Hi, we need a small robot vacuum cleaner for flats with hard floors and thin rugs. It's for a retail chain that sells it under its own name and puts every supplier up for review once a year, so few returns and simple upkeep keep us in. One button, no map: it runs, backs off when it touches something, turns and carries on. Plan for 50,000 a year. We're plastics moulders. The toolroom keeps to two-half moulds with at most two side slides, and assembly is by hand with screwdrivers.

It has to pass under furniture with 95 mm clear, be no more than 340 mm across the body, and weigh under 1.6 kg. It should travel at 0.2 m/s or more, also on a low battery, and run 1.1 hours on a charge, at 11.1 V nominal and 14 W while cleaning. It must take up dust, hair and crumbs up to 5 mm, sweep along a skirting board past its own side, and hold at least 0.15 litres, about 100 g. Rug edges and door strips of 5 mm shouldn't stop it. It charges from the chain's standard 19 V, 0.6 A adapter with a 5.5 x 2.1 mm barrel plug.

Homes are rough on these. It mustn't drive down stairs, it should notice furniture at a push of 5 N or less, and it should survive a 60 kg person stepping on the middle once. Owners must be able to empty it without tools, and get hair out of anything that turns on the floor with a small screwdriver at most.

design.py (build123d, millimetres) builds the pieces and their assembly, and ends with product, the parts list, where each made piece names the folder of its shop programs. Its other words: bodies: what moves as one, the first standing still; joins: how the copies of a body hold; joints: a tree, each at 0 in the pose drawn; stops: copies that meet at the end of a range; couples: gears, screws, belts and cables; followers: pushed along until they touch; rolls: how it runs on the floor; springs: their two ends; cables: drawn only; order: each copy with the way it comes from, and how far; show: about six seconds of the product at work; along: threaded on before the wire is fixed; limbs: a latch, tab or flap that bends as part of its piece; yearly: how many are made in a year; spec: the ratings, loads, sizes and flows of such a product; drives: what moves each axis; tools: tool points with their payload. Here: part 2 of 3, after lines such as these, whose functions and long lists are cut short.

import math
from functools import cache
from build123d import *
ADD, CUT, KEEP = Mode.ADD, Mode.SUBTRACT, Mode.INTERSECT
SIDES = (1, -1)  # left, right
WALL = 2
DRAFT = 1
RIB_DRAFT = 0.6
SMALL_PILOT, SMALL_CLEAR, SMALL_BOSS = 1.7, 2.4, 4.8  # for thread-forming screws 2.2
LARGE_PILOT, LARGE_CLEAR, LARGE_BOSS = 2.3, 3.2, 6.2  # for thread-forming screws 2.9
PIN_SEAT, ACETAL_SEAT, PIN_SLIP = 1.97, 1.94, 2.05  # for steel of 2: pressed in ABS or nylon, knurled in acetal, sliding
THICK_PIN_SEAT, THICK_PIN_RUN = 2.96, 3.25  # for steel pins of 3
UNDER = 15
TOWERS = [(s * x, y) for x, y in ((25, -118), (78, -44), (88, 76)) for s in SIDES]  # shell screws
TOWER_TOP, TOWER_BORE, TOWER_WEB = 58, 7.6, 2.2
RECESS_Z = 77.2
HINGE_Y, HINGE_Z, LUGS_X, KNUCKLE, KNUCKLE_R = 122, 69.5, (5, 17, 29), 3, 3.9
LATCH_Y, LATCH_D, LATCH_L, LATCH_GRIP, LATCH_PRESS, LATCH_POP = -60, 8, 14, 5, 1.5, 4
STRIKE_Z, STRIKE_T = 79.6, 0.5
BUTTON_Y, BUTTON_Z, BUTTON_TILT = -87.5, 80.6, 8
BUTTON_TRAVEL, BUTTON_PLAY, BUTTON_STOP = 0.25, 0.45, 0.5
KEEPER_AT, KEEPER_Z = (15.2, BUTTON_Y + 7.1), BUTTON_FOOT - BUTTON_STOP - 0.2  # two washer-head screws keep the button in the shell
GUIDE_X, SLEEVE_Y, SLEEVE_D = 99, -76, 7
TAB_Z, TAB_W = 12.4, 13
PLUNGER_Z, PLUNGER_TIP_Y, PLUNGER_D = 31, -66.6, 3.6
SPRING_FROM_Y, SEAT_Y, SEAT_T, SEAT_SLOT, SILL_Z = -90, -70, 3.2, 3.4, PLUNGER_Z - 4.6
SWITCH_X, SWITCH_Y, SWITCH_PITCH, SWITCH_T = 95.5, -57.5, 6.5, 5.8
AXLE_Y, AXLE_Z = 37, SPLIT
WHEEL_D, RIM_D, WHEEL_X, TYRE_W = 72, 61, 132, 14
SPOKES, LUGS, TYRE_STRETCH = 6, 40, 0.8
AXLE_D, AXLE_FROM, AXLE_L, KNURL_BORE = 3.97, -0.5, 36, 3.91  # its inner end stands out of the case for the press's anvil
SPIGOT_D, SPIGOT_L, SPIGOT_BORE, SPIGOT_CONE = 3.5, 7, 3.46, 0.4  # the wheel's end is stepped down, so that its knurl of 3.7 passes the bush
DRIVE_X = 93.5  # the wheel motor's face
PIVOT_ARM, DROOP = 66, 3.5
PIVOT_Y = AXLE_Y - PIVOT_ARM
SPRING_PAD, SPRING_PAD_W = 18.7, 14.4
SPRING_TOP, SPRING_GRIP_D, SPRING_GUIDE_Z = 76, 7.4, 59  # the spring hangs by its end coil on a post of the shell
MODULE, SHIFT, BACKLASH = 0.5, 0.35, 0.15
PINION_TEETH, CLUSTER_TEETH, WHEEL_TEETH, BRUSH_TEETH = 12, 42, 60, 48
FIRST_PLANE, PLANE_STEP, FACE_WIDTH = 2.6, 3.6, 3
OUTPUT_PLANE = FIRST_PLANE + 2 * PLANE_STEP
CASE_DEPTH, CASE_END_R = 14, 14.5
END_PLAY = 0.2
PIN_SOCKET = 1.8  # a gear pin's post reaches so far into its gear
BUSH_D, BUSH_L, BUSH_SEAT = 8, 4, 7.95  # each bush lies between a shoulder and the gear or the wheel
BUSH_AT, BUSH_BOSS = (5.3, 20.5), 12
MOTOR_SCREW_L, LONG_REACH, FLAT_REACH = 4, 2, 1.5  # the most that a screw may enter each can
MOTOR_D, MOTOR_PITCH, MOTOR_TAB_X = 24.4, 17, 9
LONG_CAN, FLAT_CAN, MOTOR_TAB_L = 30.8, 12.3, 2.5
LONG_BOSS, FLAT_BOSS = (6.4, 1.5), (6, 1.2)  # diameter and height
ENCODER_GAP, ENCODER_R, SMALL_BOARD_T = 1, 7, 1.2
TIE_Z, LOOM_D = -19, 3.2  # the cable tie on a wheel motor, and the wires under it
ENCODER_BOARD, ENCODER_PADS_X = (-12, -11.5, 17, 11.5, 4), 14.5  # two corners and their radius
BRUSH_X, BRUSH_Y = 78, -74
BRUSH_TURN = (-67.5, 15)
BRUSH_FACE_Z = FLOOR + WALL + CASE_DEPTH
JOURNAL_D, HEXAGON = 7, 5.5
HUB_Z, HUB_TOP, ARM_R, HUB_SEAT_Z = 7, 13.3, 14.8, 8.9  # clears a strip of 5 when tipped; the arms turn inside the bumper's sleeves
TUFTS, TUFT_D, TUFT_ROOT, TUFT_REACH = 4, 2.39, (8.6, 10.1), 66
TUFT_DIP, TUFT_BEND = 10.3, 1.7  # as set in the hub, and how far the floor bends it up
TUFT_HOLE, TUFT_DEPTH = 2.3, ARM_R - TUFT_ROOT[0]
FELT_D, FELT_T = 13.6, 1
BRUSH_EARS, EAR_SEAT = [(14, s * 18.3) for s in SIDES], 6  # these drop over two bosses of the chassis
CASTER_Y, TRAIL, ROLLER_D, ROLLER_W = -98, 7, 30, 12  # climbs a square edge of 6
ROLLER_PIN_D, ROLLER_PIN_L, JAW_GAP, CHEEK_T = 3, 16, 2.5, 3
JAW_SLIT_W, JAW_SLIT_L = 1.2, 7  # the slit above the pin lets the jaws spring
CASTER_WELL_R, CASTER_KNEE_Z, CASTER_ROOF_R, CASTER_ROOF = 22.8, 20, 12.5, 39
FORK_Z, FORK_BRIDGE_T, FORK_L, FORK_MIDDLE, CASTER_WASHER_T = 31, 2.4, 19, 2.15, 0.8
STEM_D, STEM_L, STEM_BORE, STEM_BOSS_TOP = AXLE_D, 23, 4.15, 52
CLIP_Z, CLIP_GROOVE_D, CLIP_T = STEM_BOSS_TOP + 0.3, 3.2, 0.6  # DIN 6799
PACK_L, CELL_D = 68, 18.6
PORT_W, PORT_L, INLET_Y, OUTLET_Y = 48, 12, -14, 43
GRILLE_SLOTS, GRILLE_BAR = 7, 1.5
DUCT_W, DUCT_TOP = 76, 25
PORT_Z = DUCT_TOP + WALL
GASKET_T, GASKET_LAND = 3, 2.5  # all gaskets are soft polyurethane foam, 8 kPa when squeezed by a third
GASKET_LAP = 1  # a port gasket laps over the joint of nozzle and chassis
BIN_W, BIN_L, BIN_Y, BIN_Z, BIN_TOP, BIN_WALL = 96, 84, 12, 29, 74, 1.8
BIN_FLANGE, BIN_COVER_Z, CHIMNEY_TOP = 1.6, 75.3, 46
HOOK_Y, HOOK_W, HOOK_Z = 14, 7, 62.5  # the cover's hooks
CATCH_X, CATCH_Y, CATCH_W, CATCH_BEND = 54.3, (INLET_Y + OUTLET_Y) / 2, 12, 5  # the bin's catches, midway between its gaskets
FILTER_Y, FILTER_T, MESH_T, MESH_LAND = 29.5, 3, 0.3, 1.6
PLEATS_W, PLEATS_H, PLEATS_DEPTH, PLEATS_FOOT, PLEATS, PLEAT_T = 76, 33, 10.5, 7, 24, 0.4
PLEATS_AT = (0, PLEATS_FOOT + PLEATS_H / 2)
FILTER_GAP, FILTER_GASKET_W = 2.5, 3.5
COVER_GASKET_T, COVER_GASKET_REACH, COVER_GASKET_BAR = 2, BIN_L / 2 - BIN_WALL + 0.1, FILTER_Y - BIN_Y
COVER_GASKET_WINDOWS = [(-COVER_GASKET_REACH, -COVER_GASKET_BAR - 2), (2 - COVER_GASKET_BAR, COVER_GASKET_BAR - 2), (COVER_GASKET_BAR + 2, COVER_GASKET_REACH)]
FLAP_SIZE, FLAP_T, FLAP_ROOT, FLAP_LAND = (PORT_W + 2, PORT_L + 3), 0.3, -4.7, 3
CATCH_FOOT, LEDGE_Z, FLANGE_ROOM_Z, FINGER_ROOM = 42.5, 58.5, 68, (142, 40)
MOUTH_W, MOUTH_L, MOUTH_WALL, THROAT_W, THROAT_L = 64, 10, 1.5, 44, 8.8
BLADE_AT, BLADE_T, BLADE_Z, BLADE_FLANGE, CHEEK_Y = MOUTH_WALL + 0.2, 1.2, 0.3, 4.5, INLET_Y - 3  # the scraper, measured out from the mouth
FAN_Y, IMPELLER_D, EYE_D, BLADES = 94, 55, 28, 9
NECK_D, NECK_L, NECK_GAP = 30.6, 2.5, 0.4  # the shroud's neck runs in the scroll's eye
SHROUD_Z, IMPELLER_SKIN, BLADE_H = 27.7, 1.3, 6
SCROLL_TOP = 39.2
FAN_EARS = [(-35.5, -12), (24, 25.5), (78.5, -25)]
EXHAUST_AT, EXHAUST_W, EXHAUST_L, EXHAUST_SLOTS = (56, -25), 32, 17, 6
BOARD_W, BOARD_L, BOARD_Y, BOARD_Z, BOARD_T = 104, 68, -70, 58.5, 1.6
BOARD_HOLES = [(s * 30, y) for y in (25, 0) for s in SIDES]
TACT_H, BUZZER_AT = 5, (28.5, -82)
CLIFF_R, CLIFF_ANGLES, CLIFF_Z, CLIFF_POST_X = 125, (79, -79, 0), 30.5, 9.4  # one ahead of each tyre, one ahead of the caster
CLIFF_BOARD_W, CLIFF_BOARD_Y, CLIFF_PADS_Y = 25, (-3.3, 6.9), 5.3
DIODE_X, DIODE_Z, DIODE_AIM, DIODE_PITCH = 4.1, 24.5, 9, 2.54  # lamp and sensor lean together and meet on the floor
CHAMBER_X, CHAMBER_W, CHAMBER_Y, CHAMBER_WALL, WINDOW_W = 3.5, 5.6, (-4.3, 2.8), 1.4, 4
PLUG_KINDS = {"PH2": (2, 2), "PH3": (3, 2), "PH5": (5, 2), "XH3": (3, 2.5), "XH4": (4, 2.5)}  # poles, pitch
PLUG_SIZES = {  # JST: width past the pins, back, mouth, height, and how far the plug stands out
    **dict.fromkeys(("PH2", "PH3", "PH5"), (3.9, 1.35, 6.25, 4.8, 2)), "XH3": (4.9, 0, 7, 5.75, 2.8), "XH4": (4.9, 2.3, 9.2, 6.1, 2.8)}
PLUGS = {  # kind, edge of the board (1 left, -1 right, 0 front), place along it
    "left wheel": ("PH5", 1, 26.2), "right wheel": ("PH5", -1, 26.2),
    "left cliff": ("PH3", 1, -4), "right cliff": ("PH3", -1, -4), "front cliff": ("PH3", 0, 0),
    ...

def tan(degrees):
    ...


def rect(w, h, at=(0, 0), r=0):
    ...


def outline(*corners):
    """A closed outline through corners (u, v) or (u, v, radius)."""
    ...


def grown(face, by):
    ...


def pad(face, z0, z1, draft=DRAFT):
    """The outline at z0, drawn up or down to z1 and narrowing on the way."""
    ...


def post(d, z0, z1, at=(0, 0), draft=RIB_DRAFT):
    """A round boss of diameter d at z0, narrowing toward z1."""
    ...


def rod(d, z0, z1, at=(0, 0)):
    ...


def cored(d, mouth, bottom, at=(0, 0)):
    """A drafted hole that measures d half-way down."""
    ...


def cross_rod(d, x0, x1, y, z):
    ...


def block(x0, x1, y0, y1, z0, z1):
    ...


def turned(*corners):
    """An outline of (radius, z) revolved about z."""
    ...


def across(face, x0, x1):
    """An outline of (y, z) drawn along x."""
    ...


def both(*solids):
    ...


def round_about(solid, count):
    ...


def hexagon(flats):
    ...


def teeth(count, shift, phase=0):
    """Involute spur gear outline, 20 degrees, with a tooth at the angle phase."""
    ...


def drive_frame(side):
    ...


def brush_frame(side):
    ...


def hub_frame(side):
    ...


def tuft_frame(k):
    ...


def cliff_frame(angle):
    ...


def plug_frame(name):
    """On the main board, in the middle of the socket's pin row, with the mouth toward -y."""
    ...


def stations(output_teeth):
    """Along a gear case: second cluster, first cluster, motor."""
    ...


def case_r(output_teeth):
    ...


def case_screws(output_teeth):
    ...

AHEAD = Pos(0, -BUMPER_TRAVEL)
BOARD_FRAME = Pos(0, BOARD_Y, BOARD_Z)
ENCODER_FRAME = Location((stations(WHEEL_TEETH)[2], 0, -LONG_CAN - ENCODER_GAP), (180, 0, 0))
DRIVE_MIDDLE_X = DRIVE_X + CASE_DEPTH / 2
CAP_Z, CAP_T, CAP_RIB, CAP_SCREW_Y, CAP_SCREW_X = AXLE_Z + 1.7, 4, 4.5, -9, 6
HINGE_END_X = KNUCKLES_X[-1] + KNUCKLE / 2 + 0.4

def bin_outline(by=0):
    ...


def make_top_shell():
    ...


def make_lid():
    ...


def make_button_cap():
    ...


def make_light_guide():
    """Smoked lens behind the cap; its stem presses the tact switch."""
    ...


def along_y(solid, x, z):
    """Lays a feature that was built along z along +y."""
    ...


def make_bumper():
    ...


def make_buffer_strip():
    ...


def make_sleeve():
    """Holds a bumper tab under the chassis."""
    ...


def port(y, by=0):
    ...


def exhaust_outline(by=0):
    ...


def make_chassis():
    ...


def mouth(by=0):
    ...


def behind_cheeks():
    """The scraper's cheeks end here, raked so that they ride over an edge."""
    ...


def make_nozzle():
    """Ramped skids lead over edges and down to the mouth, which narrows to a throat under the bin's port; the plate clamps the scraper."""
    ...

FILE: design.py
def make_scraper():
    """The mouth's soft rear lip and cheeks: all air enters from the front, over the dirt that the blade gathers."""
    with BuildPart() as scraper:
        add(pad(mouth(BLADE_AT + BLADE_T), UNDER, BLADE_Z, RIB_DRAFT))
        add(pad(mouth(BLADE_AT + BLADE_T + BLADE_FLANGE), UNDER, UNDER - BLADE_T, 0))
        add(pad(mouth(BLADE_AT + 0.1), BLADE_Z, UNDER, RIB_DRAFT), mode=CUT)
        add(behind_cheeks(), mode=KEEP)
    return scraper.part


def make_cliff_window():
    """Flush with the underside, so that it wipes clean."""
    with BuildPart() as window:
        add(pad(rect(WINDOW_W + 1.1, WINDOW_W + 1.1, r=0.8), 0, 1, 0))
        add(pad(rect(WINDOW_W - 0.2, WINDOW_W - 0.2, r=0.8), 0, 0.1 - WALL, 0))
    return window.part


def make_caster_fork():
    """The roller's pin snaps into its jaws, and pulls out to be freed of hair."""
    axle, seat, inner = ROLLER_D / 2, ROLLER_PIN_D + 0.05, ROLLER_W / 2 + 0.3
    cheek = outline((-7, FORK_Z + 1), (TRAIL - 4.2, axle + 1), (TRAIL - 3.2, axle - 4.5, 1), (TRAIL + 3.2, axle - 4.5, 1), (TRAIL + 4, axle + 1), (TRAIL + 4.2, FORK_Z - 6), (TRAIL + 4.3, FORK_Z + 1))
    half = [(2, -5, 0), (JAW_GAP / 2, -1.3, 0), (JAW_GAP / 2, 0, 0), (JAW_SLIT_W / 2, 0, 0), (JAW_SLIT_W / 2 - 0.1, JAW_SLIT_L, 0.4)]
    jaws = outline(*[(TRAIL + s * y, axle + z, r) for s in SIDES for y, z, r in half[::s]])
    with BuildPart() as fork:
        add(both((across(cheek, 0, ROLLER_D) & pad(rect(CHEEK_T, 40, (inner + CHEEK_T / 2, 0)), FORK_Z + 1, 0, RIB_DRAFT)).solid()))
        add(pad(rect(2 * (inner + CHEEK_T) + 0.6, FORK_L, (0, FORK_MIDDLE), 1), FORK_Z, FORK_Z + FORK_BRIDGE_T, 0))
        add(post(STEM_D + 5, FORK_Z + 2, CASTER_ROOF - CASTER_WASHER_T))
        add([cross_rod(seat, -ROLLER_PIN_L / 2 - 0.15, ROLLER_PIN_L / 2 + 0.15, TRAIL, axle), across(jaws, -ROLLER_D, ROLLER_D)], mode=CUT)
        add([rod(KNURL_BORE, FORK_Z, CASTER_ROOF), post(KNURL_BORE + 0.8, CASTER_ROOF - CASTER_WASHER_T, CASTER_ROOF - CASTER_WASHER_T - 0.5, draft=45)], mode=CUT)
    return fork.part


def make_caster_stem():
    """Knurled into the fork; it turns greased in the chassis, where a clip in its groove keeps it."""
    groove = CLIP_Z - FORK_Z
    with BuildPart() as stem:
        add(rod(STEM_D, 0, STEM_L))
        chamfer(stem.edges().filter_by(GeomType.CIRCLE), 0.3)
        add(make_ring(CLIP_GROOVE_D, STEM_D + 1, CLIP_T + 0.05).translate((0, 0, groove)), mode=CUT)
    return stem.part


def make_caster_roller():
    r, half, bore = ROLLER_D / 2, ROLLER_W / 2, ROLLER_PIN_D / 2 + 0.125
    with BuildPart() as roller:
        with BuildSketch(Plane.XZ):
            with BuildLine():
                ThreePointArc((r - 0.9, -half), (r, 0), (r - 0.9, half))
                Polyline((r - 0.9, half), (bore, half), (bore, -half), (r - 0.9, -half))
            make_face()
        revolve()
        add([turned((3.5, s * half), (3.7, s * 1.1, 0.6), (r - 2.5, s * 1.1, 0.6), (r - 2.3, s * half)) for s in SIDES], mode=CUT)
    return roller.part



def case_outline(output_teeth, by=0):
    big, small, motor = case_r(output_teeth) + by, CASE_END_R + by, stations(output_teeth)[2]
    sin = (big - small) / motor
    cos = math.sqrt(1 - sin * sin)
    with BuildSketch() as plan:
        with BuildLine():
            rear = ThreePointArc((big * sin, big * cos), (-big, 0), (big * sin, -big * cos))
            front = ThreePointArc((motor + small * sin, -small * cos), (motor + small, 0), (motor + small * sin, small * cos))
            Line(rear @ 1, front @ 0)
            Line(front @ 1, rear @ 0)
        make_face()
    return plan.face()


def gear_case(output_teeth, motor_screw, motor_boss, reach):
    """The cup that carries the motor and the gear pins."""
    second, first, motor = stations(output_teeth)
    with BuildPart() as case:
        add(pad(case_outline(output_teeth), CASE_DEPTH, 0, RIB_DRAFT))
        add(pad(case_outline(output_teeth, -WALL), CASE_DEPTH, WALL, RIB_DRAFT), mode=CUT)
        for x, y in case_screws(output_teeth):
            add(post(SMALL_BOSS, CASE_DEPTH, 0, (x, y)) if x < 0 else post(SMALL_BOSS + 0.2, 1, CASE_DEPTH, (x, y)))
            add(cored(SMALL_PILOT - 0.05, CASE_DEPTH, WALL, (x, y)), mode=CUT)
        for k, x in enumerate((first, second)):
            top = FIRST_PLANE + k * PLANE_STEP + PIN_SOCKET - END_PLAY
            add(post(4.4, 1, top, (x, 0)))
            add([rod(PIN_SEAT, 1, top, (x, 0)), post(PIN_SEAT + 0.6, top, top - 0.4, (x, 0), 45)], mode=CUT)
        add([rod(2 * motor_screw + 1, 1, MOTOR_SCREW_L - reach, (motor, s * MOTOR_PITCH / 2)) for s in SIDES])
        add([rod(motor_boss[0] + 0.1, 0, WALL, (motor, 0)), *[rod(motor_screw + 0.2, 0, MOTOR_SCREW_L, (motor, s * MOTOR_PITCH / 2)) for s in SIDES]], mode=CUT)
    return case.part


def gear_cover(output_teeth):
    """Closes a gear case with a lapped lip and holds the pins' other ends."""
    second, first, _ = stations(output_teeth)
    lip = pad(case_outline(output_teeth, -WALL - 0.15), CASE_DEPTH, CASE_DEPTH - 1.2, 0) & block(second + 1, 99, -99, 99, 0, 99)
    with BuildPart() as cover:
        add(lip)
        add([pad(case_outline(output_teeth, -WALL - 1.35), 0, CASE_DEPTH, 0), *[rod(SMALL_BOSS + 1.2, 0, CASE_DEPTH, at) for at in case_screws(output_teeth)]], mode=CUT)
        add(pad(case_outline(output_teeth), CASE_DEPTH, CASE_DEPTH + WALL, 0))
        add([rod(SMALL_BOSS + 0.4, CASE_DEPTH, CASE_DEPTH + WALL, at) for at in case_screws(output_teeth) if at[0] < 0])
        for k, x in enumerate((first, second)):
            end = OUTPUT_PLANE + k * PLANE_STEP + END_PLAY
            add(post(4.4, CASE_DEPTH + 1, end, (x, 0)))
            add([cored(PIN_SLIP + 0.02, OUTPUT_PLANE, CASE_DEPTH + 1.2, (x, 0)), post(PIN_SLIP + 1, end, end + 0.6, (x, 0), 45)], mode=CUT)
        add([rod(SMALL_CLEAR, 0, 2 * CASE_DEPTH, at) for at in case_screws(output_teeth)], mode=CUT)
    return cover.part


def pivot_reliefs():
    """They leave a short seat for the pivot pin."""
    return [post(3.14, z0, z1, (PIVOT_ARM, 0), 0.7) for z0, z1 in ((0, 5.6), (CASE_DEPTH, CASE_DEPTH - 5.6))]


def make_drive_case():
    with BuildPart() as case:
        add(gear_case(WHEEL_TEETH, 3, LONG_BOSS, LONG_REACH))
        add(post(BUSH_BOSS, 1, BUSH_AT[0] + BUSH_L))
        add([rod(BUSH_SEAT, BUSH_AT[0], CASE_DEPTH), cored(BUSH_D - 2, BUSH_AT[0], WALL), post(BUSH_D + 0.8, BUSH_AT[0] + BUSH_L, BUSH_AT[0] + BUSH_L - 0.5, draft=45)], mode=CUT)
        add(rod(AXLE_D + 0.5, 0, WALL), mode=CUT)
        half = [(3, 17), (SPRING_PAD_W / 2, 15.4), (SPRING_PAD_W / 2, SPRING_PAD + 1), (SPRING_PAD_W / 2 - 0.9, SPRING_PAD + 1), (SPRING_PAD_W / 2 - 1.7, SPRING_PAD + 0.07)]
        for s in SIDES:  # spring seat above, stop below
            add(pad(outline(*[(x, s * y) for x, y in half], *[(-x, s * y) for x, y in half[::-1]]), CASE_DEPTH, 0, RIB_DRAFT))
        add([post(8, CASE_DEPTH, 0, (PIVOT_ARM, 0), DRAFT), pad(rect(5, 3, (PIVOT_ARM - 5.2, 0)), CASE_DEPTH, 0, RIB_DRAFT)])
        add([rod(THICK_PIN_SEAT, 0, CASE_DEPTH, (PIVOT_ARM, 0)), *pivot_reliefs()], mode=CUT)
    return case.part


def make_drive_cover():
    """Its boss carries the outer bush up to the wheel, 7 from the tyre's middle, and is the swing arm's upper stop."""
    end = BUSH_AT[1] + BUSH_L
    with BuildPart() as cover:
        add(gear_cover(WHEEL_TEETH))
        add(post(BUSH_BOSS, CASE_DEPTH + 1, end))
        add([rod(BUSH_SEAT, BUSH_AT[1], end), post(BUSH_D + 0.8, end, end - 0.5, draft=45), axle_way()], mode=CUT)
    return cover.part


def axle_way():
    return cored(BUSH_D - 2.2, CASE_DEPTH, BUSH_AT[1])


def ear_hollows():
    return [post(SMALL_BOSS + 0.7, CASE_DEPTH, EAR_SEAT, at) for at in BRUSH_EARS]


def make_brush_case():
    with BuildPart() as case:
        add(gear_case(BRUSH_TEETH, 2, FLAT_BOSS, FLAT_REACH))
        add([post(SMALL_BOSS + 3.8, CASE_DEPTH, EAR_SEAT - WALL, at) for at in BRUSH_EARS])
        add([*ear_hollows(), *[rod(SMALL_CLEAR, 0, EAR_SEAT, at) for at in BRUSH_EARS]], mode=CUT)
        add(post(7.6, 1, OUTPUT_PLANE - END_PLAY))
        add([cored(4.82, OUTPUT_PLANE - END_PLAY, WALL), post(5.5, OUTPUT_PLANE - END_PLAY, OUTPUT_PLANE - 0.7, draft=45)], mode=CUT)
    return case.part


def make_brush_cover():
    with BuildPart() as cover:
        add(gear_cover(BRUSH_TEETH))
        add(post(JOURNAL_D + 4, CASE_DEPTH + 1, BRUSH_FACE_Z - HUB_TOP - FELT_T))
        add([cored(JOURNAL_D + 0.2, CASE_DEPTH, BRUSH_FACE_Z - HUB_TOP - FELT_T), post(JOURNAL_D + 0.8, CASE_DEPTH, CASE_DEPTH + 0.4, draft=45)], mode=CUT)
    return cover.part


def make_pivot_cap():
    """Holds a wheel unit's pivot pin in its saddles."""
    half = CASE_DEPTH / 2
    with BuildPart() as cap:
        add(pad(rect(2 * half + 9, 16, (0, -4.5), 2), 0, CAP_T))
        add(pad(rect(2 * half + 0.9, 12, (0, 1.2), 1), CAP_T, 0), mode=CUT)
        add(both(pad(rect(2, 13, (half + 3.2, -4.5)), CAP_T, CAP_T + CAP_RIB)))
        add([cored(SMALL_CLEAR, CAP_T, 0, (s * CAP_SCREW_X, CAP_SCREW_Y)) for s in SIDES], mode=CUT)
    return cap.part


def make_pinion():
    with BuildPart() as pinion:
        extrude(teeth(PINION_TEETH, SHIFT, 180 / PINION_TEETH), FACE_WIDTH + 0.7, dir=(0, 0, 1))
        add([rod(ACETAL_SEAT, 0, 5), post(2.5, 0, 0.4, draft=45)], mode=CUT)
    return pinion.part


def make_cluster_gear():
    with BuildPart() as gear:
        extrude(teeth(CLUSTER_TEETH, -SHIFT), FACE_WIDTH, dir=(0, 0, 1))
        extrude(Pos(0, 0, FACE_WIDTH) * teeth(PINION_TEETH, SHIFT, 180 / PINION_TEETH), 2 * PLANE_STEP - FACE_WIDTH, dir=(0, 0, 1))
        add([rod(2.15, 0, 2 * PLANE_STEP), post(5, 0, PIN_SOCKET, draft=3), post(2.7, PIN_SOCKET, PIN_SOCKET + 0.4, draft=45)], mode=CUT)
    return gear.part


def make_wheel_gear():
    with BuildPart() as gear:
        extrude(teeth(WHEEL_TEETH, -SHIFT), FACE_WIDTH + 0.4, dir=(0, 0, 1))
        add(rod(BUSH_D - 0.5, -0.3, CASE_DEPTH - OUTPUT_PLANE - END_PLAY))
        add(turned((4.5, 2.2), (12, 2.2), (12.2, 4), (4.3, 4)), mode=CUT)
        add([rod(KNURL_BORE, -1, 5), post(KNURL_BORE + 0.6, -0.3, 0.1, draft=45)], mode=CUT)
    return gear.part


def make_brush_gear():
    shoulder, tip = BRUSH_FACE_Z - OUTPUT_PLANE - HUB_TOP, BRUSH_FACE_Z - OUTPUT_PLANE - HUB_SEAT_Z - WALL
    with BuildPart() as gear:
        extrude(teeth(BRUSH_TEETH, -SHIFT), FACE_WIDTH + 0.4, dir=(0, 0, 1))
        add([post(4.65, 0, -3, draft=0), rod(JOURNAL_D + 2.6, 1, CASE_DEPTH - OUTPUT_PLANE - END_PLAY), rod(JOURNAL_D, 1, shoulder)])
        add(pad(hexagon(HEXAGON), shoulder, tip, RIB_DRAFT))
        add([cored(SMALL_PILOT, tip, 5), post(2.2, -3, 4)], mode=CUT)
    return gear.part


def axle_profile():
    r, small, shoulder = AXLE_D / 2, SPIGOT_D / 2, AXLE_L - SPIGOT_L
    return [(0, 0), (r - 0.4, 0), (r, 0.4), (r, shoulder - SPIGOT_CONE), (small, shoulder), (small, AXLE_L - 0.4), (small - 0.4, AXLE_L), (0, AXLE_L)]


def make_axle():
    """Knurled where gear and wheel are pressed on; the wheel stops on the shoulder."""
    with BuildPart() as axle:
        add(turned(*axle_profile()))
    return axle.part


def tyre_keys(by=0):
    """Ribs on the rim that drive the tyre."""
    return round_about(pad(rect(2 + 2 * by, 3 + 2 * by, (RIM_D / 2 - 0.2, 0)), 1 - TYRE_W, by - 5), SPOKES)


def make_wheel():
    """The outer face lies on z = 0."""
    r, dish, hub_end = RIM_D / 2, -2.3, DRIVE_X + BUSH_AT[1] + BUSH_L + 0.8 - WHEEL_X
    shoulder, pilot, seat = DRIVE_X + AXLE_FROM + AXLE_L - SPIGOT_L - WHEEL_X, AXLE_D / 2 + 0.03, SPIGOT_BORE / 2
    pocket = outline((9.6, -2.6), (24.3, -10.4, 0.8), (26.4, 0, 24), (24.3, 10.4, 0.8), (9.6, 2.6))
    with BuildPart() as wheel:
        add(turned((0, 0), (8, 0, 1), (9.3, dish), (26.6, dish), (28.6, 0, 0.5), (r - 0.2, 0), (r, 1.4 - TYRE_W), (r + 1, 1.4 - TYRE_W), (r + 1, -TYRE_W), (r - 1.9, -TYRE_W),
                   (r - 2.3, dish - WALL), (7, dish - WALL), (6.4, -WALL), (4.1, -WALL), (3.8, hub_end), (0, hub_end)))
        add(tyre_keys())
        add(round_about(Rot(0, 0, 180 / SPOKES) * pad(grown(pocket, 1.6), dish - 1, dish - 6.6, 6), SPOKES))
        add(round_about(Rot(0, 0, 180 / SPOKES) * pad(pocket, dish, dish - 4.8, 6), SPOKES), mode=CUT)
        add(turned((0, hub_end), (pilot + 0.5, hub_end), (pilot, hub_end + 0.5), (pilot, shoulder - SPIGOT_CONE - 0.05), (seat, shoulder + 0.05),
                   (seat, shoulder + SPIGOT_L + 0.8), (0, shoulder + SPIGOT_L + 0.8)), mode=CUT)
    return wheel.part


def make_tyre():
    r, rim = WHEEL_D / 2, RIM_D / 2
    with BuildPart() as tyre:
        add(turned((rim - 0.15, 0), (r - 3.2, 0), (r - 2.9, -0.6), (r - 2.5, -0.6), (r - 2.2, -0.2), (r - 0.2, -0.5), (r, -TYRE_W), (rim + 1.25, -TYRE_W), (rim + 1.25, 1.5 - TYRE_W),
                   (rim - TYRE_STRETCH, 1.5 - TYRE_W), (rim - TYRE_STRETCH - 0.15, -WALL)))
        add(tyre_keys(0.2), mode=CUT)
        groove = outline((r - 1.3, -0.8), (r + 1, -1.5), (r + 1, 1.5), (r - 1.3, 0.8))
        add(round_about(Rot(0, 0, 180 / LUGS) * pad(groove, 0, -TYRE_W, RIB_DRAFT), LUGS), mode=CUT)
    return tyre.part


def make_encoder_cup():
    """The disc's outer face lies on z = 0; twelve fins cut the sensor's beam."""
    with BuildPart() as cup:
        add([rod(2 * ENCODER_R + 1, 0, 1.2), rod(4.6, 0, 4.2)])
        add(round_about(block(ENCODER_R - 0.5, ENCODER_R + 0.4, -0.9, 0.9, 1, 4.2), 12))
        add([rod(ACETAL_SEAT, 0, 5), post(2.5, 4.2, 3.8, draft=45)], mode=CUT)
    return cup.part


def brush_hub_blank():
    with BuildPart() as hub:
        add(turned((0, HUB_SEAT_Z), (3.2, HUB_SEAT_Z), (3.4, HUB_Z), (10, HUB_Z), (9.7, HUB_TOP), (7.5, HUB_TOP), (7.3, HUB_Z + WALL), (5.1, HUB_Z + WALL), (4.9, HUB_TOP), (0, HUB_TOP)))
        add(round_about(pad(rect(ARM_R - 8.5, 4.4, (ARM_R / 2 + 4.25, 0), 0.8), HUB_Z, HUB_Z + 4.7), TUFTS))
        add([pad(hexagon(HEXAGON + 0.1), HUB_TOP, HUB_SEAT_Z + WALL, RIB_DRAFT), rod(SMALL_CLEAR, 0, HUB_TOP)], mode=CUT)
    return hub.part


def make_brush_hub():
    with BuildPart() as hub:
        add(brush_hub_blank())
        add([tuft_frame(k) * rod(TUFT_HOLE, 0, ARM_R) for k in range(TUFTS)], mode=CUT)
    return hub.part


def make_tuft():
    long, neck = (TUFT_REACH - TUFT_ROOT[0]) / math.cos(math.radians(TUFT_DIP)), TUFT_DEPTH + 1
    strands = [(0, 0, 1.5), (1.2, 0.45, 1.3), (-1.2, 0.45, 1.3), (2.5, -0.35, 1.2), (-2.5, -0.35, 1.2), (3.8, 0.3, 1), (-3.8, 0.3, 1), (6.2, 0, 0.4), (-7.5, 0, 0.4)]  # fan, rise, diameter
    with BuildPart() as tuft:
        add(rod(TUFT_D, 0, neck + 1))
        for fan, rise, d in strands:
            add(Location((-rise * 0.6, fan * 0.1, neck), (-fan, -rise - TUFT_BEND, 0)) * rod(d, 0, long - neck))
    return tuft.part


def make_felt_washer():
    with BuildPart() as washer:
        add(rod(FELT_D, 0, FELT_T))
        add(rod(JOURNAL_D + 0.2, 0, FELT_T), mode=CUT)
    return washer.part


# ---------------------------------------------------------------- fan and dust bin

def scroll_outline():
    tail_x, tail_y = EXHAUST_AT[0] + EXHAUST_W / 2 + 1.5, EXHAUST_AT[1] + EXHAUST_L / 2 + 1.5
    with BuildSketch() as scroll:
        with BuildLine():
            tongue = RadiusArc((math.sqrt(29.5**2 - tail_y**2), tail_y), (29.5, 0), -29.5)
            rear = CenterArc((-1.5, 0), 31, 0, 180)
            front = CenterArc((2.5, 0), 35, 180, 90)
            Polyline(front @ 1, (tail_x, -35), (tail_x, tail_y), tongue @ 0)
        make_face()
        fillet(scroll.vertices().group_by(Axis.X)[-1], 3)
        fillet(scroll.vertices().sort_by_distance(tongue @ 0)[0], 2.4)
    return scroll.face()


def make_fan_scroll():
    with BuildPart() as scroll:
        add(pad(grown(scroll_outline(), WALL), DUCT_TOP, SCROLL_TOP, RIB_DRAFT))
        add(pad(outline((-43, OUTLET_Y - FAN_Y - 12, 4), (43, OUTLET_Y - FAN_Y - 12, 4), (43, -36), (20, -5), (-26, -5), (-43, -39, 4)), DUCT_TOP, PORT_Z, 0))
        add([post(LARGE_BOSS + 1, DUCT_TOP, SCROLL_TOP, at) for at in FAN_EARS])
        add(pad(scroll_outline(), SCROLL_TOP, PORT_Z, RIB_DRAFT), mode=CUT)
        add([pad(exhaust_outline(), 0, PORT_Z, 0), rod(NECK_D + 2 * NECK_GAP, 0, PORT_Z)], mode=CUT)
        with BuildSketch(Plane.XY.offset(PORT_Z)):  # the grille keeps dropped things out of the impeller
            pitch = (PORT_W + GRILLE_BAR) / GRILLE_SLOTS
            with Locations((0, OUTLET_Y - FAN_Y)), GridLocations(pitch, 0, GRILLE_SLOTS, 1):
                RectangleRounded(pitch - GRILLE_BAR, PORT_L, 2)
        extrude(amount=-WALL, mode=CUT)
        add([cored(LARGE_CLEAR + 0.1, SCROLL_TOP, DUCT_TOP, at) for at in FAN_EARS], mode=CUT)
    return scroll.part


def make_fan_cover():
    with BuildPart() as cover:
        add(pad(grown(scroll_outline(), WALL), 0, WALL, 0))
        add([rod(LARGE_BOSS + 1, 0, WALL, at) for at in FAN_EARS])
        add(pad(grown(scroll_outline(), -0.2), 0, -1.2, 0))  # lip inside the scroll
        add(pad(grown(scroll_outline(), -1.5), 0, -1.2, 0), mode=CUT)
        add([rod(LONG_BOSS[0] + 0.1, 0, WALL), *[rod(LARGE_CLEAR, 0, WALL, at) for at in (*FAN_EARS, (0, MOTOR_PITCH / 2), (0, -MOTOR_PITCH / 2))]], mode=CUT)
    return cover.part


def make_impeller():
    """The blades' free edges lie on z = 0."""
    with BuildSketch() as blade:
        with BuildLine(mode=Mode.PRIVATE) as sweep:
            ThreePointArc((EYE_D / 2 - 1.5, 0), (19, -6.5), (20.8, -16.6))
        SlotArc(sweep.line.edge(), 1.4)
    with BuildPart() as impeller:
        add(rod(IMPELLER_D, BLADE_H, BLADE_H + IMPELLER_SKIN))
        add(round_about(pad(blade.face(), BLADE_H, 0, 1.2), BLADES))
        add(post(6, BLADE_H, 1, draft=5))
        add([rod(PIN_SEAT, 0, 2 * BLADE_H), post(2.6, BLADE_H + IMPELLER_SKIN, BLADE_H + IMPELLER_SKIN - 0.4, draft=45)], mode=CUT)
    return impeller.part


def make_impeller_shroud():
    with BuildPart() as shroud:
        add(turned((EYE_D / 2, -NECK_L), (NECK_D / 2, -NECK_L), (NECK_D / 2, 0), (IMPELLER_D / 2 + 0.9, 0), (IMPELLER_D / 2 + 0.9, IMPELLER_SKIN + 0.5), (IMPELLER_D / 2 - 0.2, IMPELLER_SKIN + 0.5),
                   (IMPELLER_D / 2 - 0.2, IMPELLER_SKIN), (EYE_D / 2, IMPELLER_SKIN, 0.6)))  # the rim centres the blades for welding
    return shroud.part


def make_port_gasket():
    with BuildPart() as gasket:
        add(pad(port(0, GASKET_LAND), 0, GASKET_T, 0))
        add(pad(port(0, -GASKET_LAP), 0, GASKET_T, 0), mode=CUT)
    return gasket.part


def chimney(wall=0):
    """No wider than the nozzle's throat needs; its front wall is thicker and carries the flap."""
    land = (FLAP_LAND - BIN_WALL) * bool(wall)
    return pad(rect(THROAT_W + 2 + 2 * wall, THROAT_L + 1.2 + 2 * wall + land, (0, INLET_Y - land / 2), 1.5 + wall), BIN_Z - 0.1 + wall, CHIMNEY_TOP)


def bin_half_width(z):
    return BIN_W / 2 - BIN_WALL - (BIN_TOP - z) * tan(DRAFT)


def along_bin(corners, y, width, z0, z1):
    """An outline of (x, z) on the bin's left side, of this width about y at z0 and narrowing toward z1."""
    return (Solid.extrude(Plane.XZ.offset(BIN_L) * outline(*corners), (0, 2 * BIN_L, 0)) & pad(rect(2 * BIN_W, width, (0, y)), z0, z1)).solid()


CATCH_FACE = [(CATCH_X - 0.2, BIN_TOP), (CATCH_X, LEDGE_Z - WALL)]


def make_dust_bin():
    """Two catches under the ledges of its well hold it on the port gaskets; the hand that lifts it pinches them free."""
    floor, barb, flange = BIN_Z + BIN_WALL, LEDGE_Z - WALL, BIN_TOP - BIN_WALL
    catch = [(BIN_W / 2, BIN_TOP), *CATCH_FACE, (CATCH_X + 1, barb), (CATCH_X + 1, barb - 0.5), (CATCH_X - 0.4, barb - 4), (CATCH_X - 1.3, barb - 4),
             (CATCH_X - 1.7, flange, 1), (BIN_W / 2, flange)]
    with BuildPart() as grooves:  # for the filter
        for y in (FILTER_Y - FILTER_T / 2 - 1.15, FILTER_Y + FILTER_T / 2 + 1.15):
            add(pad(rect(BIN_W + 4, 2.1, (0, y)), floor - 0.5, BIN_TOP - 0.5, RIB_DRAFT))
        add(pad(rect(BIN_W - 15, 20, (0, FILTER_Y)), BIN_TOP, floor + 5), mode=CUT)
    with BuildPart() as dust_bin:
        add(pad(bin_outline(), BIN_TOP, BIN_Z))
        add(pad(bin_outline(BIN_FLANGE), BIN_TOP, BIN_TOP - BIN_WALL, 0))
        add(both(*[pad(rect(2.6, HOOK_W + 1, (BIN_W / 2 + BIN_FLANGE - 1.3, BIN_Y + s * HOOK_Y)), BIN_TOP - 1, HOOK_Z) for s in SIDES]))  # lugs for the cover's hooks
        add(both(along_bin(catch, CATCH_Y, CATCH_W, BIN_TOP, CATCH_FOOT)))
        add(pad(bin_outline(-BIN_WALL), BIN_TOP, floor).cut(*grooves.solids(), chimney(BIN_WALL)), mode=CUT)
        add([chimney(), pad(port(OUTLET_Y), 0, floor, 0)], mode=CUT)
    return dust_bin.part


def hook_windows():
    """The barbs of the bin cover's hooks are formed through these, square, so that the gasket can't lift the cover; the fingers spread the hooks."""
    x, top = BIN_W / 2 + BIN_FLANGE, BIN_COVER_Z + 3
    section = [(x - 1.5, top), (x + 0.3, top), (x + 0.05, HOOK_Z), (x - 1.2, HOOK_Z)]
    return both(*[along_bin(section, BIN_Y + s * HOOK_Y, HOOK_W + 1.2, top, LEDGE_Z) for s in SIDES])


def make_bin_cover():
    x, root = BIN_W / 2 + BIN_FLANGE, BIN_COVER_Z + 1
    hook = [(x - 0.9, root), (x - 0.9, HOOK_Z - 0.7), (x + 0.4, HOOK_Z - 3), (x + 1.3, HOOK_Z - 3), (x + 1.6, root)]
    with BuildPart() as cover:
        add(pad(bin_outline(BIN_FLANGE), BIN_COVER_Z, BIN_COVER_Z + BIN_WALL, 0))
        add(pad(rect(2 * x + 7, 2 * HOOK_Y + HOOK_W + 3.6, (0, BIN_Y), 2), BIN_COVER_Z, BIN_COVER_Z + BIN_WALL, 0))
        add(both(*[along_bin(hook, BIN_Y + s * HOOK_Y, HOOK_W, root, LEDGE_Z) for s in SIDES]))
        add(hook_windows(), mode=CUT)
        add([pad(rect(60, 1.4, (0, BIN_Y + s * (BIN_L / 2 - BIN_WALL - 0.95))), BIN_COVER_Z, BIN_COVER_Z - 3) for s in SIDES])
    return cover.part

def make_cover_gasket():
    """One of its bars seals the filter's top, whichever way round the cover is put on."""
    with BuildPart() as gasket:
        add(pad(bin_outline(BIN_FLANGE), 0, COVER_GASKET_T, 0))
        for y0, y1 in COVER_GASKET_WINDOWS:
            add(pad(rect(BIN_W - 2 * BIN_WALL, y1 - y0, (0, BIN_Y + (y0 + y1) / 2), 3), 0, COVER_GASKET_T, 0), mode=CUT)
    return gasket.part


def make_inlet_flap():
    with BuildPart() as flap:
        add(pad(rect(*FLAP_SIZE, r=2), 0, FLAP_T, 0))
    return flap.part


def filter_corners(by=0):
    """In the filter's plane, from its foot upward."""
    floor = BIN_Z + BIN_WALL
    low, high = (bin_half_width(z) - FILTER_GAP + by for z in (floor + FILTER_GAP - by, BIN_TOP + by))
    return (-low, FILTER_GAP - by, 1), (low, FILTER_GAP - by, 1), (high, BIN_TOP - floor + by, 1), (-high, BIN_TOP - floor + by, 1)


def filter_outline(by=0):
    return outline(*filter_corners(by))


def pleats_outline(by=0):
    return rect(PLEATS_W + 2 * by, PLEATS_H + 2 * by, PLEATS_AT)


def make_filter_frame():
    """Its bars back the mesh; the pleats are glued into the box behind them."""
    bars, back = FILTER_T / 2, FILTER_T / 2 - PLEATS_DEPTH
    with BuildPart() as frame:
        add(pad(filter_outline(), 0, FILTER_T, 0))
        add(pad(pleats_outline(1.4), 0, back, RIB_DRAFT))
        add([pad(pleats_outline(0.13), back, bars, RIB_DRAFT), pad(pleats_outline(), bars, FILTER_T, 0)], mode=CUT)
        add([block(x - 1, x + 1, PLEATS_FOOT, PLEATS_FOOT + PLEATS_H, bars, FILTER_T) for x in (-21, 0, 21)])
    return frame.part


def filter_gasket_corners():
    a, b, c, d = filter_corners()
    foot, right, *_ = filter_corners(FILTER_GASKET_W)
    return foot, right, (c[0] + FILTER_GASKET_W, c[1], 0), (*c[:2], 0), b, a, (*d[:2], 0), (d[0] - FILTER_GASKET_W, d[1], 0)


def make_filter_gasket():
    """Round the frame's sides and foot, against the bin."""
    with BuildPart() as gasket:
        add(pad(outline(*filter_gasket_corners()), 0, FILTER_T, 0))
    return gasket.part


def make_filter():
    """Nylon mesh; it keeps fluff off the pleats."""
    with BuildPart() as mesh:
        add(pad(pleats_outline(MESH_LAND), 0, MESH_T, 0))
    return mesh.part


# ---------------------------------------------------------------- boards and springs

def make_main_board():
    with BuildPart() as board:
        with BuildSketch():
            RectangleRounded(BOARD_W, BOARD_L, 2)
            with Locations(*BOARD_HOLES):
                Circle(SMALL_CLEAR / 2, mode=CUT)
        extrude(amount=BOARD_T)
    return board.part


def make_encoder_board():
    x0, y0, x1, y1, radius = ENCODER_BOARD
    with BuildPart() as board:
        with BuildSketch():
            with Locations(((x0 + x1) / 2, (y0 + y1) / 2)):
                RectangleRounded(x1 - x0, y1 - y0, radius)
            Circle(3.6, mode=CUT)
            with Locations((MOTOR_TAB_X, 0), (-MOTOR_TAB_X, 0)):
                Circle(1.1, mode=CUT)
        extrude(amount=SMALL_BOARD_T)
    return board.part


def make_cliff_board():
    with BuildPart() as board:
        with BuildSketch():
            with Locations((0, sum(CLIFF_BOARD_Y) / 2)):
                RectangleRounded(CLIFF_BOARD_W, CLIFF_BOARD_Y[1] - CLIFF_BOARD_Y[0], 1.5)
            with Locations((CLIFF_POST_X, 0), (-CLIFF_POST_X, 0)):
                Circle(SMALL_CLEAR / 2, mode=CUT)
        extrude(amount=SMALL_BOARD_T)
    return board.part


WHEEL_SPRING = dict(wire=0.6, outer=8.4, active_coils=9, free_length=32, fitted_length=SPRING_TOP - AXLE_Z - SPRING_PAD)
BUMPER_SPRING = dict(wire=0.45, outer=6.5, active_coils=9, free_length=25, fitted_length=SEAT_Y - SPRING_FROM_Y)


def coil(wire, outer, fitted_length, **_):
    with BuildPart() as spring:
        with BuildSketch():
            Circle(outer / 2)
            Circle(outer / 2 - wire, mode=CUT)
        extrude(amount=fitted_length)
    return spring.part


def make_wheel_spring():
    return coil(**WHEEL_SPRING)


def make_bumper_spring():
    return coil(**BUMPER_SPRING)


# ---------------------------------------------------------------- bought parts

def make_screw(d, length, head_d, head_h, point):
    with BuildPart() as screw:
        add(turned((0, -length), (d * (0.1 if point > d / 2 else 0.38), -length), (d / 2, point - length), (d / 2, 0), (head_d / 2, 0), (head_d / 2, head_h / 2), (head_d / 3.1, head_h), (0, head_h)))
        add([Rot(0, 0, turn) * block(-head_d / 4, head_d / 4, -d / 9, d / 9, head_h / 2, head_h) for turn in (0, 90)], mode=CUT)
    return screw.part


def make_washer_head_screw():
    with BuildPart() as screw:
        add([make_screw(2.2, 6.5, 4.2, 2, 1.76), rod(7, 0, 0.6)])
    return screw.part


def make_e_clip():
    with BuildPart() as clip:
        add(make_ring(CLIP_GROOVE_D, 7, CLIP_T))
        add(pad(outline((-1.3, 0), (-1.3, -1.2), (-2, -4), (2, -4), (1.3, -1.2), (1.3, 0)), 0, CLIP_T, 0), mode=CUT)
    return clip.part


def make_pin(d, length):
    with BuildPart() as pin:
        add(rod(d, 0, length))
        chamfer(pin.edges().filter_by(GeomType.CIRCLE), d / 10)
    return pin.part


def make_ring(bore, d, high):
    with BuildPart() as ring:
        add(rod(d, 0, high))
        add(rod(bore, 0, high), mode=CUT)
    return ring.part


def make_motor(length, thread, boss):
    """Can motor: its face on z = 0, two tapped holes 17 apart, two solder tabs behind."""
    with BuildPart() as motor:
        add(rod(MOTOR_D, 0, 1.5 - length))
        fillet(motor.faces().sort_by(Axis.Z)[-1].edges(), 0.9)
        add([rod(MOTOR_D - 1, 1.5 - length, -length), rod(*boss, -length - 1.5)])
        add([block(s * MOTOR_TAB_X - 0.2, s * MOTOR_TAB_X + 0.2, -1, 1, -length, -length - MOTOR_TAB_L) for s in SIDES])
        add([rod(2.04, 2, -length - 2), *[rod(thread, 0, -LONG_REACH - 1, (0, s * MOTOR_PITCH / 2)) for s in SIDES]], mode=CUT)
    return motor.part


def make_motor_shaft(front, back):
    with BuildPart() as shaft:
        add(rod(2, -back, front))
        chamfer(shaft.edges().filter_by(GeomType.CIRCLE), 0.2)
    return shaft.part


def make_cable_tie():
    """Drawn tight round a wheel motor and its wires, which lie at +x."""
    r, small = MOTOR_D / 2, LOOM_D / 2
    sin = (r - small) / (r + small)
    cos = math.sqrt(1 - sin * sin)
    with BuildSketch() as loop:
        with BuildLine():
            can = ThreePointArc((r * sin, r * cos), (-r, 0), (r * sin, -r * cos))
            wires = ThreePointArc((r + small + small * sin, -small * cos), (r + LOOM_D, 0), (r + small + small * sin, small * cos))
            Line(can @ 1, wires @ 0)
            Line(wires @ 1, can @ 0)
        make_face()
    with BuildPart() as tie:
        add([pad(grown(loop.face(), 1), -1.25, 1.25, 0), block(-r - 4.6, -r, -2.5, 2.5, -2.35, 2.35)])
        add(pad(loop.face(), -3, 3, 0), mode=CUT)
    return tie.part


def make_pleat_pack():
    """160 cm2 of filter medium; its front folds lie on z = 0."""
    fold = PLEAT_T * math.hypot(1, 2 * PLEATS * PLEATS_DEPTH / PLEATS_W)
    zigzag = [(PLEATS_W * (k / (2 * PLEATS) - 0.5), -PLEATS_DEPTH * (k % 2)) for k in range(2 * PLEATS + 1)]
    with BuildPart() as pack:
        with BuildSketch(Plane.XZ):
            Polygon(*[(x, z + fold / 2) for x, z in zigzag], *[(x, z - fold / 2) for x, z in zigzag[::-1]], align=None)
            Rectangle(PLEATS_W, PLEATS_DEPTH, align=(Align.CENTER, Align.MAX), mode=KEEP)
        extrude(amount=PLEATS_H / 2, both=True)
    return pack.part


def make_battery_pack():
    """Three 18650 cells in a shrink sleeve, lying along x on z = 0."""
    rise = CELL_D * math.sin(math.radians(60))
    with BuildPart() as pack:
        add(across(grown(outline((-CELL_D / 2, CELL_D / 2), (CELL_D / 2, CELL_D / 2), (0, CELL_D / 2 + rise)), CELL_D / 2), -PACK_L / 2, PACK_L / 2))
        fillet(pack.faces().filter_by(Axis.X).edges(), 1.5)
    return pack.part


def make_slot_sensor():
    with BuildPart() as sensor:
        add(block(-1.3, 1.3, -2.75, 2.75, 0, 4.8))
        add(block(-1.3, 1.3, -1.5, 1.5, 1.3, 4.8), mode=CUT)
    return sensor.part


def make_diode():
    """Infrared lamp or phototransistor of 3, about the middle of its flange, on leads that are formed to aim it."""
    with BuildPart() as diode:
        add(turned((0, 0), (1.9, 0), (1.9, -1), (1.5, -1), (1.5, -5.2, 1.4), (0, -5.2)).rotate(Axis.Y, DIODE_AIM))
        add([block(-0.25, 0.25, s * DIODE_PITCH / 2 - 0.25, s * DIODE_PITCH / 2 + 0.25, -0.5, CLIFF_Z - DIODE_Z) for s in SIDES])
    return diode.part


def plug_sizes(kind):
    poles, pitch = PLUG_KINDS[kind]
    past, *rest = PLUG_SIZES[kind]
    return ((poles - 1) * pitch + past) / 2, *rest


def make_socket(kind):
    """JST header; the slot in its roof keys the plug."""
    half, back, mouth, high, _ = plug_sizes(kind)
    with BuildPart() as socket:
        add(block(-half, half, -mouth, back, 0, high))
        add([block(0.6 - half, half - 0.6, -mouth, -1.5, 0.6, high - 0.6), block(-0.7, 0.7, -mouth, -2.5, 1, high)], mode=CUT)
    return socket.part


def make_plug(kind):
    half, _, mouth, high, out = plug_sizes(kind)
    with BuildPart() as plug:
        add([block(0.58 - half, half - 0.58, -mouth, -1.5, 0.6, high - 0.6), block(-half, half, -mouth - out, -mouth, 0.3, high - 0.3), block(-0.6, 0.6, -mouth, -2.6, 1, high - 0.1)])
    return plug.part


def make_tact_body():
    with BuildPart() as body:
        add([block(-3, 3, -3, 3, 0, 3.5), *[block(-4.5, 4.5, y - 0.35, y + 0.35, 0, 0.3) for y in (-2.25, 2.25)]])
        add(rod(3.7, 2.7 - BUTTON_TRAVEL, 3.5), mode=CUT)
    return body.part


def make_tact_button():
    with BuildPart() as button:
        add(rod(3.5, 2.7, TACT_H))
        chamfer(button.faces().sort_by(Axis.Z)[-1].edges(), 0.15)
    return button.part


LEVER_HINGE, LEVER_LIFT = (-5.4, 5.3), 12.5


def make_switch_case():
    """Subminiature microswitch about the middle of its mounting holes; the lever lies at +y."""
    with BuildPart() as case:
        add(block(-6.4, 6.4, -1.5, 5, -SWITCH_T / 2, SWITCH_T / 2))
        chamfer(case.edges().filter_by(Axis.Z), 0.4)
        add([block(x - 0.25, x + 0.25, -5, -1.5, -0.6, 0.6) for x in (-5.08, 0, 5.08)])
        add([rod(2, -3, 3, (s * SWITCH_PITCH / 2, 0)) for s in SIDES], mode=CUT)
        add([block(-2.75, -0.25, 2.2, 5, -0.85, 0.85), rod(1.3, -1.7, 1.7, LEVER_HINGE)], mode=CUT)
    return case.part


def make_switch_lever():
    with BuildPart() as lever:
        with Locations(Location(LEVER_HINGE, LEVER_LIFT)):
            Cylinder(0.6, 3.2)
            Box(10.8, 0.3, 3.2, align=(Align.MIN, Align.CENTER, Align.CENTER))
        add(along_y(rod(1.6, 4, 6.06), -1.5, 0))
    return lever.part


def make_rocker_housing():
    """Snaps into a cut-out of 13.7 x 8.5 in a panel of 2."""
    wedge = outline((6.5, -WALL), (7.3, -WALL - 0.4), (6.5, -6.8))
    with BuildPart() as housing:
        add([pad(rect(15, 10.5, r=1), 0, 1.5, 0), block(-6.6, 6.6, -4.1, 4.1, -10.5, 0)])
        add(both(Solid.extrude(Plane.XZ.offset(1.9) * wedge, (0, 3.8, 0))))
        add([block(x - 0.4, x + 0.4, -1.4, 1.4, -16.5, -10.5) for x in (0, 5)])
        add([block(-5.6, 5.6, -3.4, 3.4, -4, 2), along_y(rod(1.3, -3.85, 3.85), 0, 0.75)], mode=CUT)
    return housing.part


def make_rocker():
    with BuildPart() as rocker:
        with BuildSketch(Plane.XZ.rotated((0, -11, 0))):
            Circle(5.45)
            Polygon((0, 1.05), (5.45, 2.1), (5.45, -2), (-5.45, -2), (-5.45, 2.1), align=None, mode=KEEP)
        extrude(amount=3.25, both=True)
        add(along_y(rod(1.2, -3.8, 3.8), 0, 0))
    return rocker.part


def make_jack():
    """Takes a 5.5 x 2.1 barrel plug."""
    with BuildPart() as jack:
        add([rod(10, 0, 2), rod(8, -8, 0), rod(6.5, -13, -8)])
        add(turned((1, 2), (2.8, 2), (2.8, -7.5), (1, -7.5)), mode=CUT)
    return jack.part


def make_jack_nut():
    with BuildPart() as nut:
        add(pad(hexagon(13), 0, 4, 0))
        add(rod(8, 0, 4), mode=CUT)
    return nut.part


def make_latch_case():
    """Hangs by its rim, which lies on z = 0, and snaps in behind two barbs."""
    r = LATCH_D / 2
    barb = outline((r - 0.3, -LATCH_GRIP), (r + 0.45, -LATCH_GRIP - 0.1), (r - 0.3, -LATCH_GRIP - 5))
    with BuildPart() as case:
        add([rod(LATCH_D + 2, 0, 0.5), rod(LATCH_D, -LATCH_L, 0), *both(Solid.extrude(Plane.XZ.offset(1) * barb, (0, 2, 0)))])
        add(rod(5.6, 3.5 - LATCH_PRESS - LATCH_L, 1), mode=CUT)
    return case.part


def make_latch_plunger():
    with BuildPart() as plunger:
        add(rod(5.5, 3.5 - LATCH_L, STRIKE_Z - RECESS_Z))
    return plunger.part


def make_strike():
    with BuildPart() as strike:
        add(rod(LATCH_D, 0, STRIKE_T))
    return strike.part


# ---------------------------------------------------------------- assembly

DRIVES, BRUSHES = [drive_frame(s) for s in SIDES], [brush_frame(s) for s in SIDES]
TRAINS = [*[(f, stations(WHEEL_TEETH)) for f in DRIVES], *[(f, stations(BRUSH_TEETH)) for f in BRUSHES]]
MOTORS = [f * Pos(x[2], 0) for f, x in TRAINS]
FAN_MOTOR = Location((0, FAN_Y, SCROLL_TOP + WALL), (180, 0, 0))
CLIFFS = [cliff_frame(a) for a in CLIFF_ANGLES]
SWITCHES = [Location((SWITCH_X, SWITCH_Y, PLUNGER_Z), (180, 0, 0)), Location((-SWITCH_X, SWITCH_Y, PLUNGER_Z), (0, 0, 180))]
TACT = BOARD_FRAME * Pos(0, BUTTON_Y - BOARD_Y, BOARD_T)
FILTER = Location((0, FILTER_Y + FILTER_T / 2, BIN_Z + BIN_WALL), (90, 0, 0))
ENCODER_CUP_Z = -LONG_CAN - 8.7
UPWARD = Rot(180, 0, 0)


def plug_places(kind):
    return [BOARD_FRAME * plug_frame(name) for name in PLUGS if PLUGS[name][0] == kind]


if __name__ == "__main__":
    screw_22x65, screw_22x95, screw_22x13 = (make_screw(2.2, length, 4.2, 1.83, 1.76) for length in (6.5, 9.5, 13))
    screw_29x95, screw_29x22 = (make_screw(2.9, length, 5.5, 2.41, 2.32) for length in (9.5, 22))
    screw_m3, screw_m2, screw_16x10 = make_screw(3, MOTOR_SCREW_L, 5.6, 2.4, 0.36), make_screw(2, MOTOR_SCREW_L, 4, 1.6, 0.24), make_screw(1.6, 10, 3.2, 1.3, 0.5)
    gear_pin, pivot_pin, hinge_pin, bush = make_pin(2, 14), make_pin(3, 20), make_pin(3, 32), make_ring(4, BUSH_D, BUSH_L)
    long_motor, flat_motor = make_motor(LONG_CAN, 3, LONG_BOSS), make_motor(FLAT_CAN, 2, FLAT_BOSS)
    wheel_shaft, brush_shaft = make_motor_shaft(10.5, -ENCODER_CUP_Z), make_motor_shaft(8, FLAT_CAN + 1)
    drive_case, drive_cover, brush_case, brush_cover, cap = make_drive_case(), make_drive_cover(), make_brush_case(), make_brush_cover(), make_pivot_cap()
    pinion, cluster, wheel_gear, brush_gear = make_pinion(), make_cluster_gear(), make_wheel_gear(), make_brush_gear()
    axle, wheel, tyre, wheel_spring = make_axle(), make_wheel(), make_tyre(), make_wheel_spring()
    encoder_board, slot_sensor, cup, cable_tie = make_encoder_board(), make_slot_sensor(), make_encoder_cup(), make_cable_tie()
    hub, tuft, felt = make_brush_hub(), make_tuft(), make_felt_washer()
    sleeve, bumper_spring, switch_case, switch_lever = make_sleeve(), make_bumper_spring(), make_switch_case(), make_switch_lever()
    window, cliff_board, gasket, keeper = make_cliff_window(), make_cliff_board(), make_port_gasket(), make_washer_head_screw()
    phototransistor, infrared_lamp = make_diode(), make_diode()
    sockets, plugs = ({kind: make(kind) for kind in PLUG_KINDS} for make in (make_socket, make_plug))
    assembly = Compound(children=[
        Location() * make_chassis(),  # Chassis-1
        Location() * make_top_shell(),  # Top shell-1
        *[Pos(x, y, TOWER_TOP - TOWER_WEB) * UPWARD * screw_29x95 for x, y in TOWERS],  # Shell screw
        Location() * make_lid(),  # Lid-1
        *[Location((s * HINGE_END_X, HINGE_Y, HINGE_Z), (0, -s * 90, 0)) * hinge_pin for s in SIDES],  # Hinge pin
        Pos(0, LATCH_Y, RECESS_Z) * make_latch_case(),  # Latch case-1
        Pos(0, LATCH_Y, RECESS_Z) * make_latch_plunger(),  # Latch plunger-1
        Pos(0, LATCH_Y, STRIKE_Z) * make_strike(),  # Strike-1
        Location() * make_button_cap(),  # Button cap-1
        Location() * make_light_guide(),  # Light guide-1
        *[Pos(s * KEEPER_AT[0], KEEPER_AT[1], KEEPER_Z) * UPWARD * keeper for s in SIDES],  # Button screw
        Location() * make_bumper(),  # Bumper-1
        AHEAD * make_buffer_strip(),  # Buffer strip-1
        *[Pos(s * GUIDE_X, SLEEVE_Y) * sleeve for s in SIDES],  # Sleeve
        *[Pos(s * GUIDE_X, SLEEVE_Y, TAB_Z + 0.6) * UPWARD * screw_22x95 for s in SIDES],  # Sleeve screw
        *[Location((s * GUIDE_X, SPRING_FROM_Y, PLUNGER_Z), (-90, 0, 0)) * bumper_spring for s in SIDES],  # Bumper spring
        *[f * switch_case for f in SWITCHES],  # Bumper switch
        *[f * switch_lever for f in SWITCHES],  # Bumper switch lever
        *[Pos(s * (SWITCH_X - SWITCH_PITCH / 2), SWITCH_Y, PLUNGER_Z + SWITCH_T / 2) * screw_16x10 for s in SIDES],  # Switch screw
        *[f * drive_case for f in DRIVES],  # Drive case
        *[f * drive_cover for f in DRIVES],  # Drive cover
        *[f * Pos(x, y, CASE_DEPTH + WALL) * screw_22x95 for f in DRIVES for x, y in case_screws(WHEEL_TEETH)],  # Drive cover screw
        *[f * Pos(0, 0, z) * bush for f in DRIVES for z in BUSH_AT],  # Bush
        *[f * long_motor for f in MOTORS[:2]],  # Wheel motor
        *[f * Pos(0, 0, TIE_Z) * cable_tie for f in MOTORS[:2]],  # Cable tie
        *[f * wheel_shaft for f in MOTORS[:2]],  # Wheel motor shaft
        *[f * Pos(0, s * MOTOR_PITCH / 2, WALL) * screw_m3 for f in (*MOTORS[:2], FAN_MOTOR) for s in SIDES],  # Motor screw
        *[f * Pos(0, 0, FIRST_PLANE - 0.35) * pinion for f in MOTORS],  # Pinion
        *[f * Pos(x[1 - k], 0, FIRST_PLANE + k * PLANE_STEP) * cluster for f, x in TRAINS for k in (0, 1)],  # Cluster gear
        *[f * Pos(x[1 - k], 0, 1) * gear_pin for f, x in TRAINS for k in (0, 1)],  # Gear pin
        *[f * Pos(0, 0, OUTPUT_PLANE) * wheel_gear for f in DRIVES],  # Wheel gear
        *[f * Pos(0, 0, AXLE_FROM) * axle for f in DRIVES],  # Axle
        *[f * Pos(0, 0, WHEEL_X - DRIVE_X) * wheel for f in DRIVES],  # Wheel
        *[f * Pos(0, 0, WHEEL_X - DRIVE_X) * tyre for f in DRIVES],  # Tyre
        *[f * ENCODER_FRAME * encoder_board for f in DRIVES],  # Encoder board
        *[f * ENCODER_FRAME * Pos(0, ENCODER_R, SMALL_BOARD_T) * slot_sensor for f in DRIVES],  # Encoder sensor
        *[f * Pos(0, 0, ENCODER_CUP_Z) * cup for f in MOTORS[:2]],  # Encoder cup
        *[f * Pos(PIVOT_ARM, 0, CASE_DEPTH / 2 - 10) * pivot_pin for f in DRIVES],  # Pivot pin
        *[Pos(s * DRIVE_MIDDLE_X, PIVOT_Y, CAP_Z) * cap for s in SIDES],  # Pivot cap
        *[Pos(s * DRIVE_MIDDLE_X + k * CAP_SCREW_X, PIVOT_Y + CAP_SCREW_Y, CAP_Z + CAP_T) * screw_22x13 for s in SIDES for k in SIDES],  # Pivot cap screw
        *[Pos(s * DRIVE_MIDDLE_X, AXLE_Y, AXLE_Z + SPRING_PAD) * wheel_spring for s in SIDES],  # Wheel spring
        *[f * brush_case for f in BRUSHES],  # Brush case
        *[f * brush_cover for f in BRUSHES],  # Brush cover
        *[f * Pos(x, y, CASE_DEPTH + WALL) * screw_22x95 for f in BRUSHES for x, y in case_screws(BRUSH_TEETH)],  # Brush cover screw
        *[f * Pos(x, y, EAR_SEAT - WALL) * UPWARD * screw_22x95 for f in BRUSHES for x, y in BRUSH_EARS],  # Brush unit screw
        *[f * flat_motor for f in MOTORS[2:]],  # Brush motor
        *[f * brush_shaft for f in MOTORS[2:]],  # Brush motor shaft
        *[f * Pos(0, s * MOTOR_PITCH / 2, MOTOR_SCREW_L - FLAT_REACH) * screw_m2 for f in MOTORS[2:] for s in SIDES],  # Brush motor screw
        *[f * Location((0, 0, OUTPUT_PLANE), (0, 0, turn)) * brush_gear for f, turn in zip(BRUSHES, BRUSH_TURN)],  # Brush gear
        *[Pos(s * BRUSH_X, BRUSH_Y, HUB_TOP) * felt for s in SIDES],  # Felt washer
        *[hub_frame(s) * hub for s in SIDES],  # Brush hub
        *[hub_frame(s) * tuft_frame(k) * tuft for s in SIDES for k in range(TUFTS)],  # Tuft
        *[Pos(s * BRUSH_X, BRUSH_Y, HUB_SEAT_Z) * UPWARD * screw_22x65 for s in SIDES],  # Brush screw
        Pos(0, CASTER_Y) * make_caster_fork(),  # Caster fork-1
        Location((0, CASTER_Y + TRAIL, ROLLER_D / 2), (0, 90, 0)) * make_caster_roller(),  # Caster roller-1
        Location((-ROLLER_PIN_L / 2, CASTER_Y + TRAIL, ROLLER_D / 2), (0, 90, 0)) * make_pin(ROLLER_PIN_D, ROLLER_PIN_L),  # Caster pin-1
        Pos(0, CASTER_Y, FORK_Z) * make_caster_stem(),  # Caster stem-1
        Pos(0, CASTER_Y, CASTER_ROOF - CASTER_WASHER_T) * make_ring(4.3, 9, CASTER_WASHER_T),  # Caster washer-1
        Location((0, CASTER_Y, CLIP_Z), (0, 0, -90)) * make_e_clip(),  # Caster clip-1
        Location() * make_nozzle(),  # Nozzle-1
        Location() * make_scraper(),  # Scraper-1
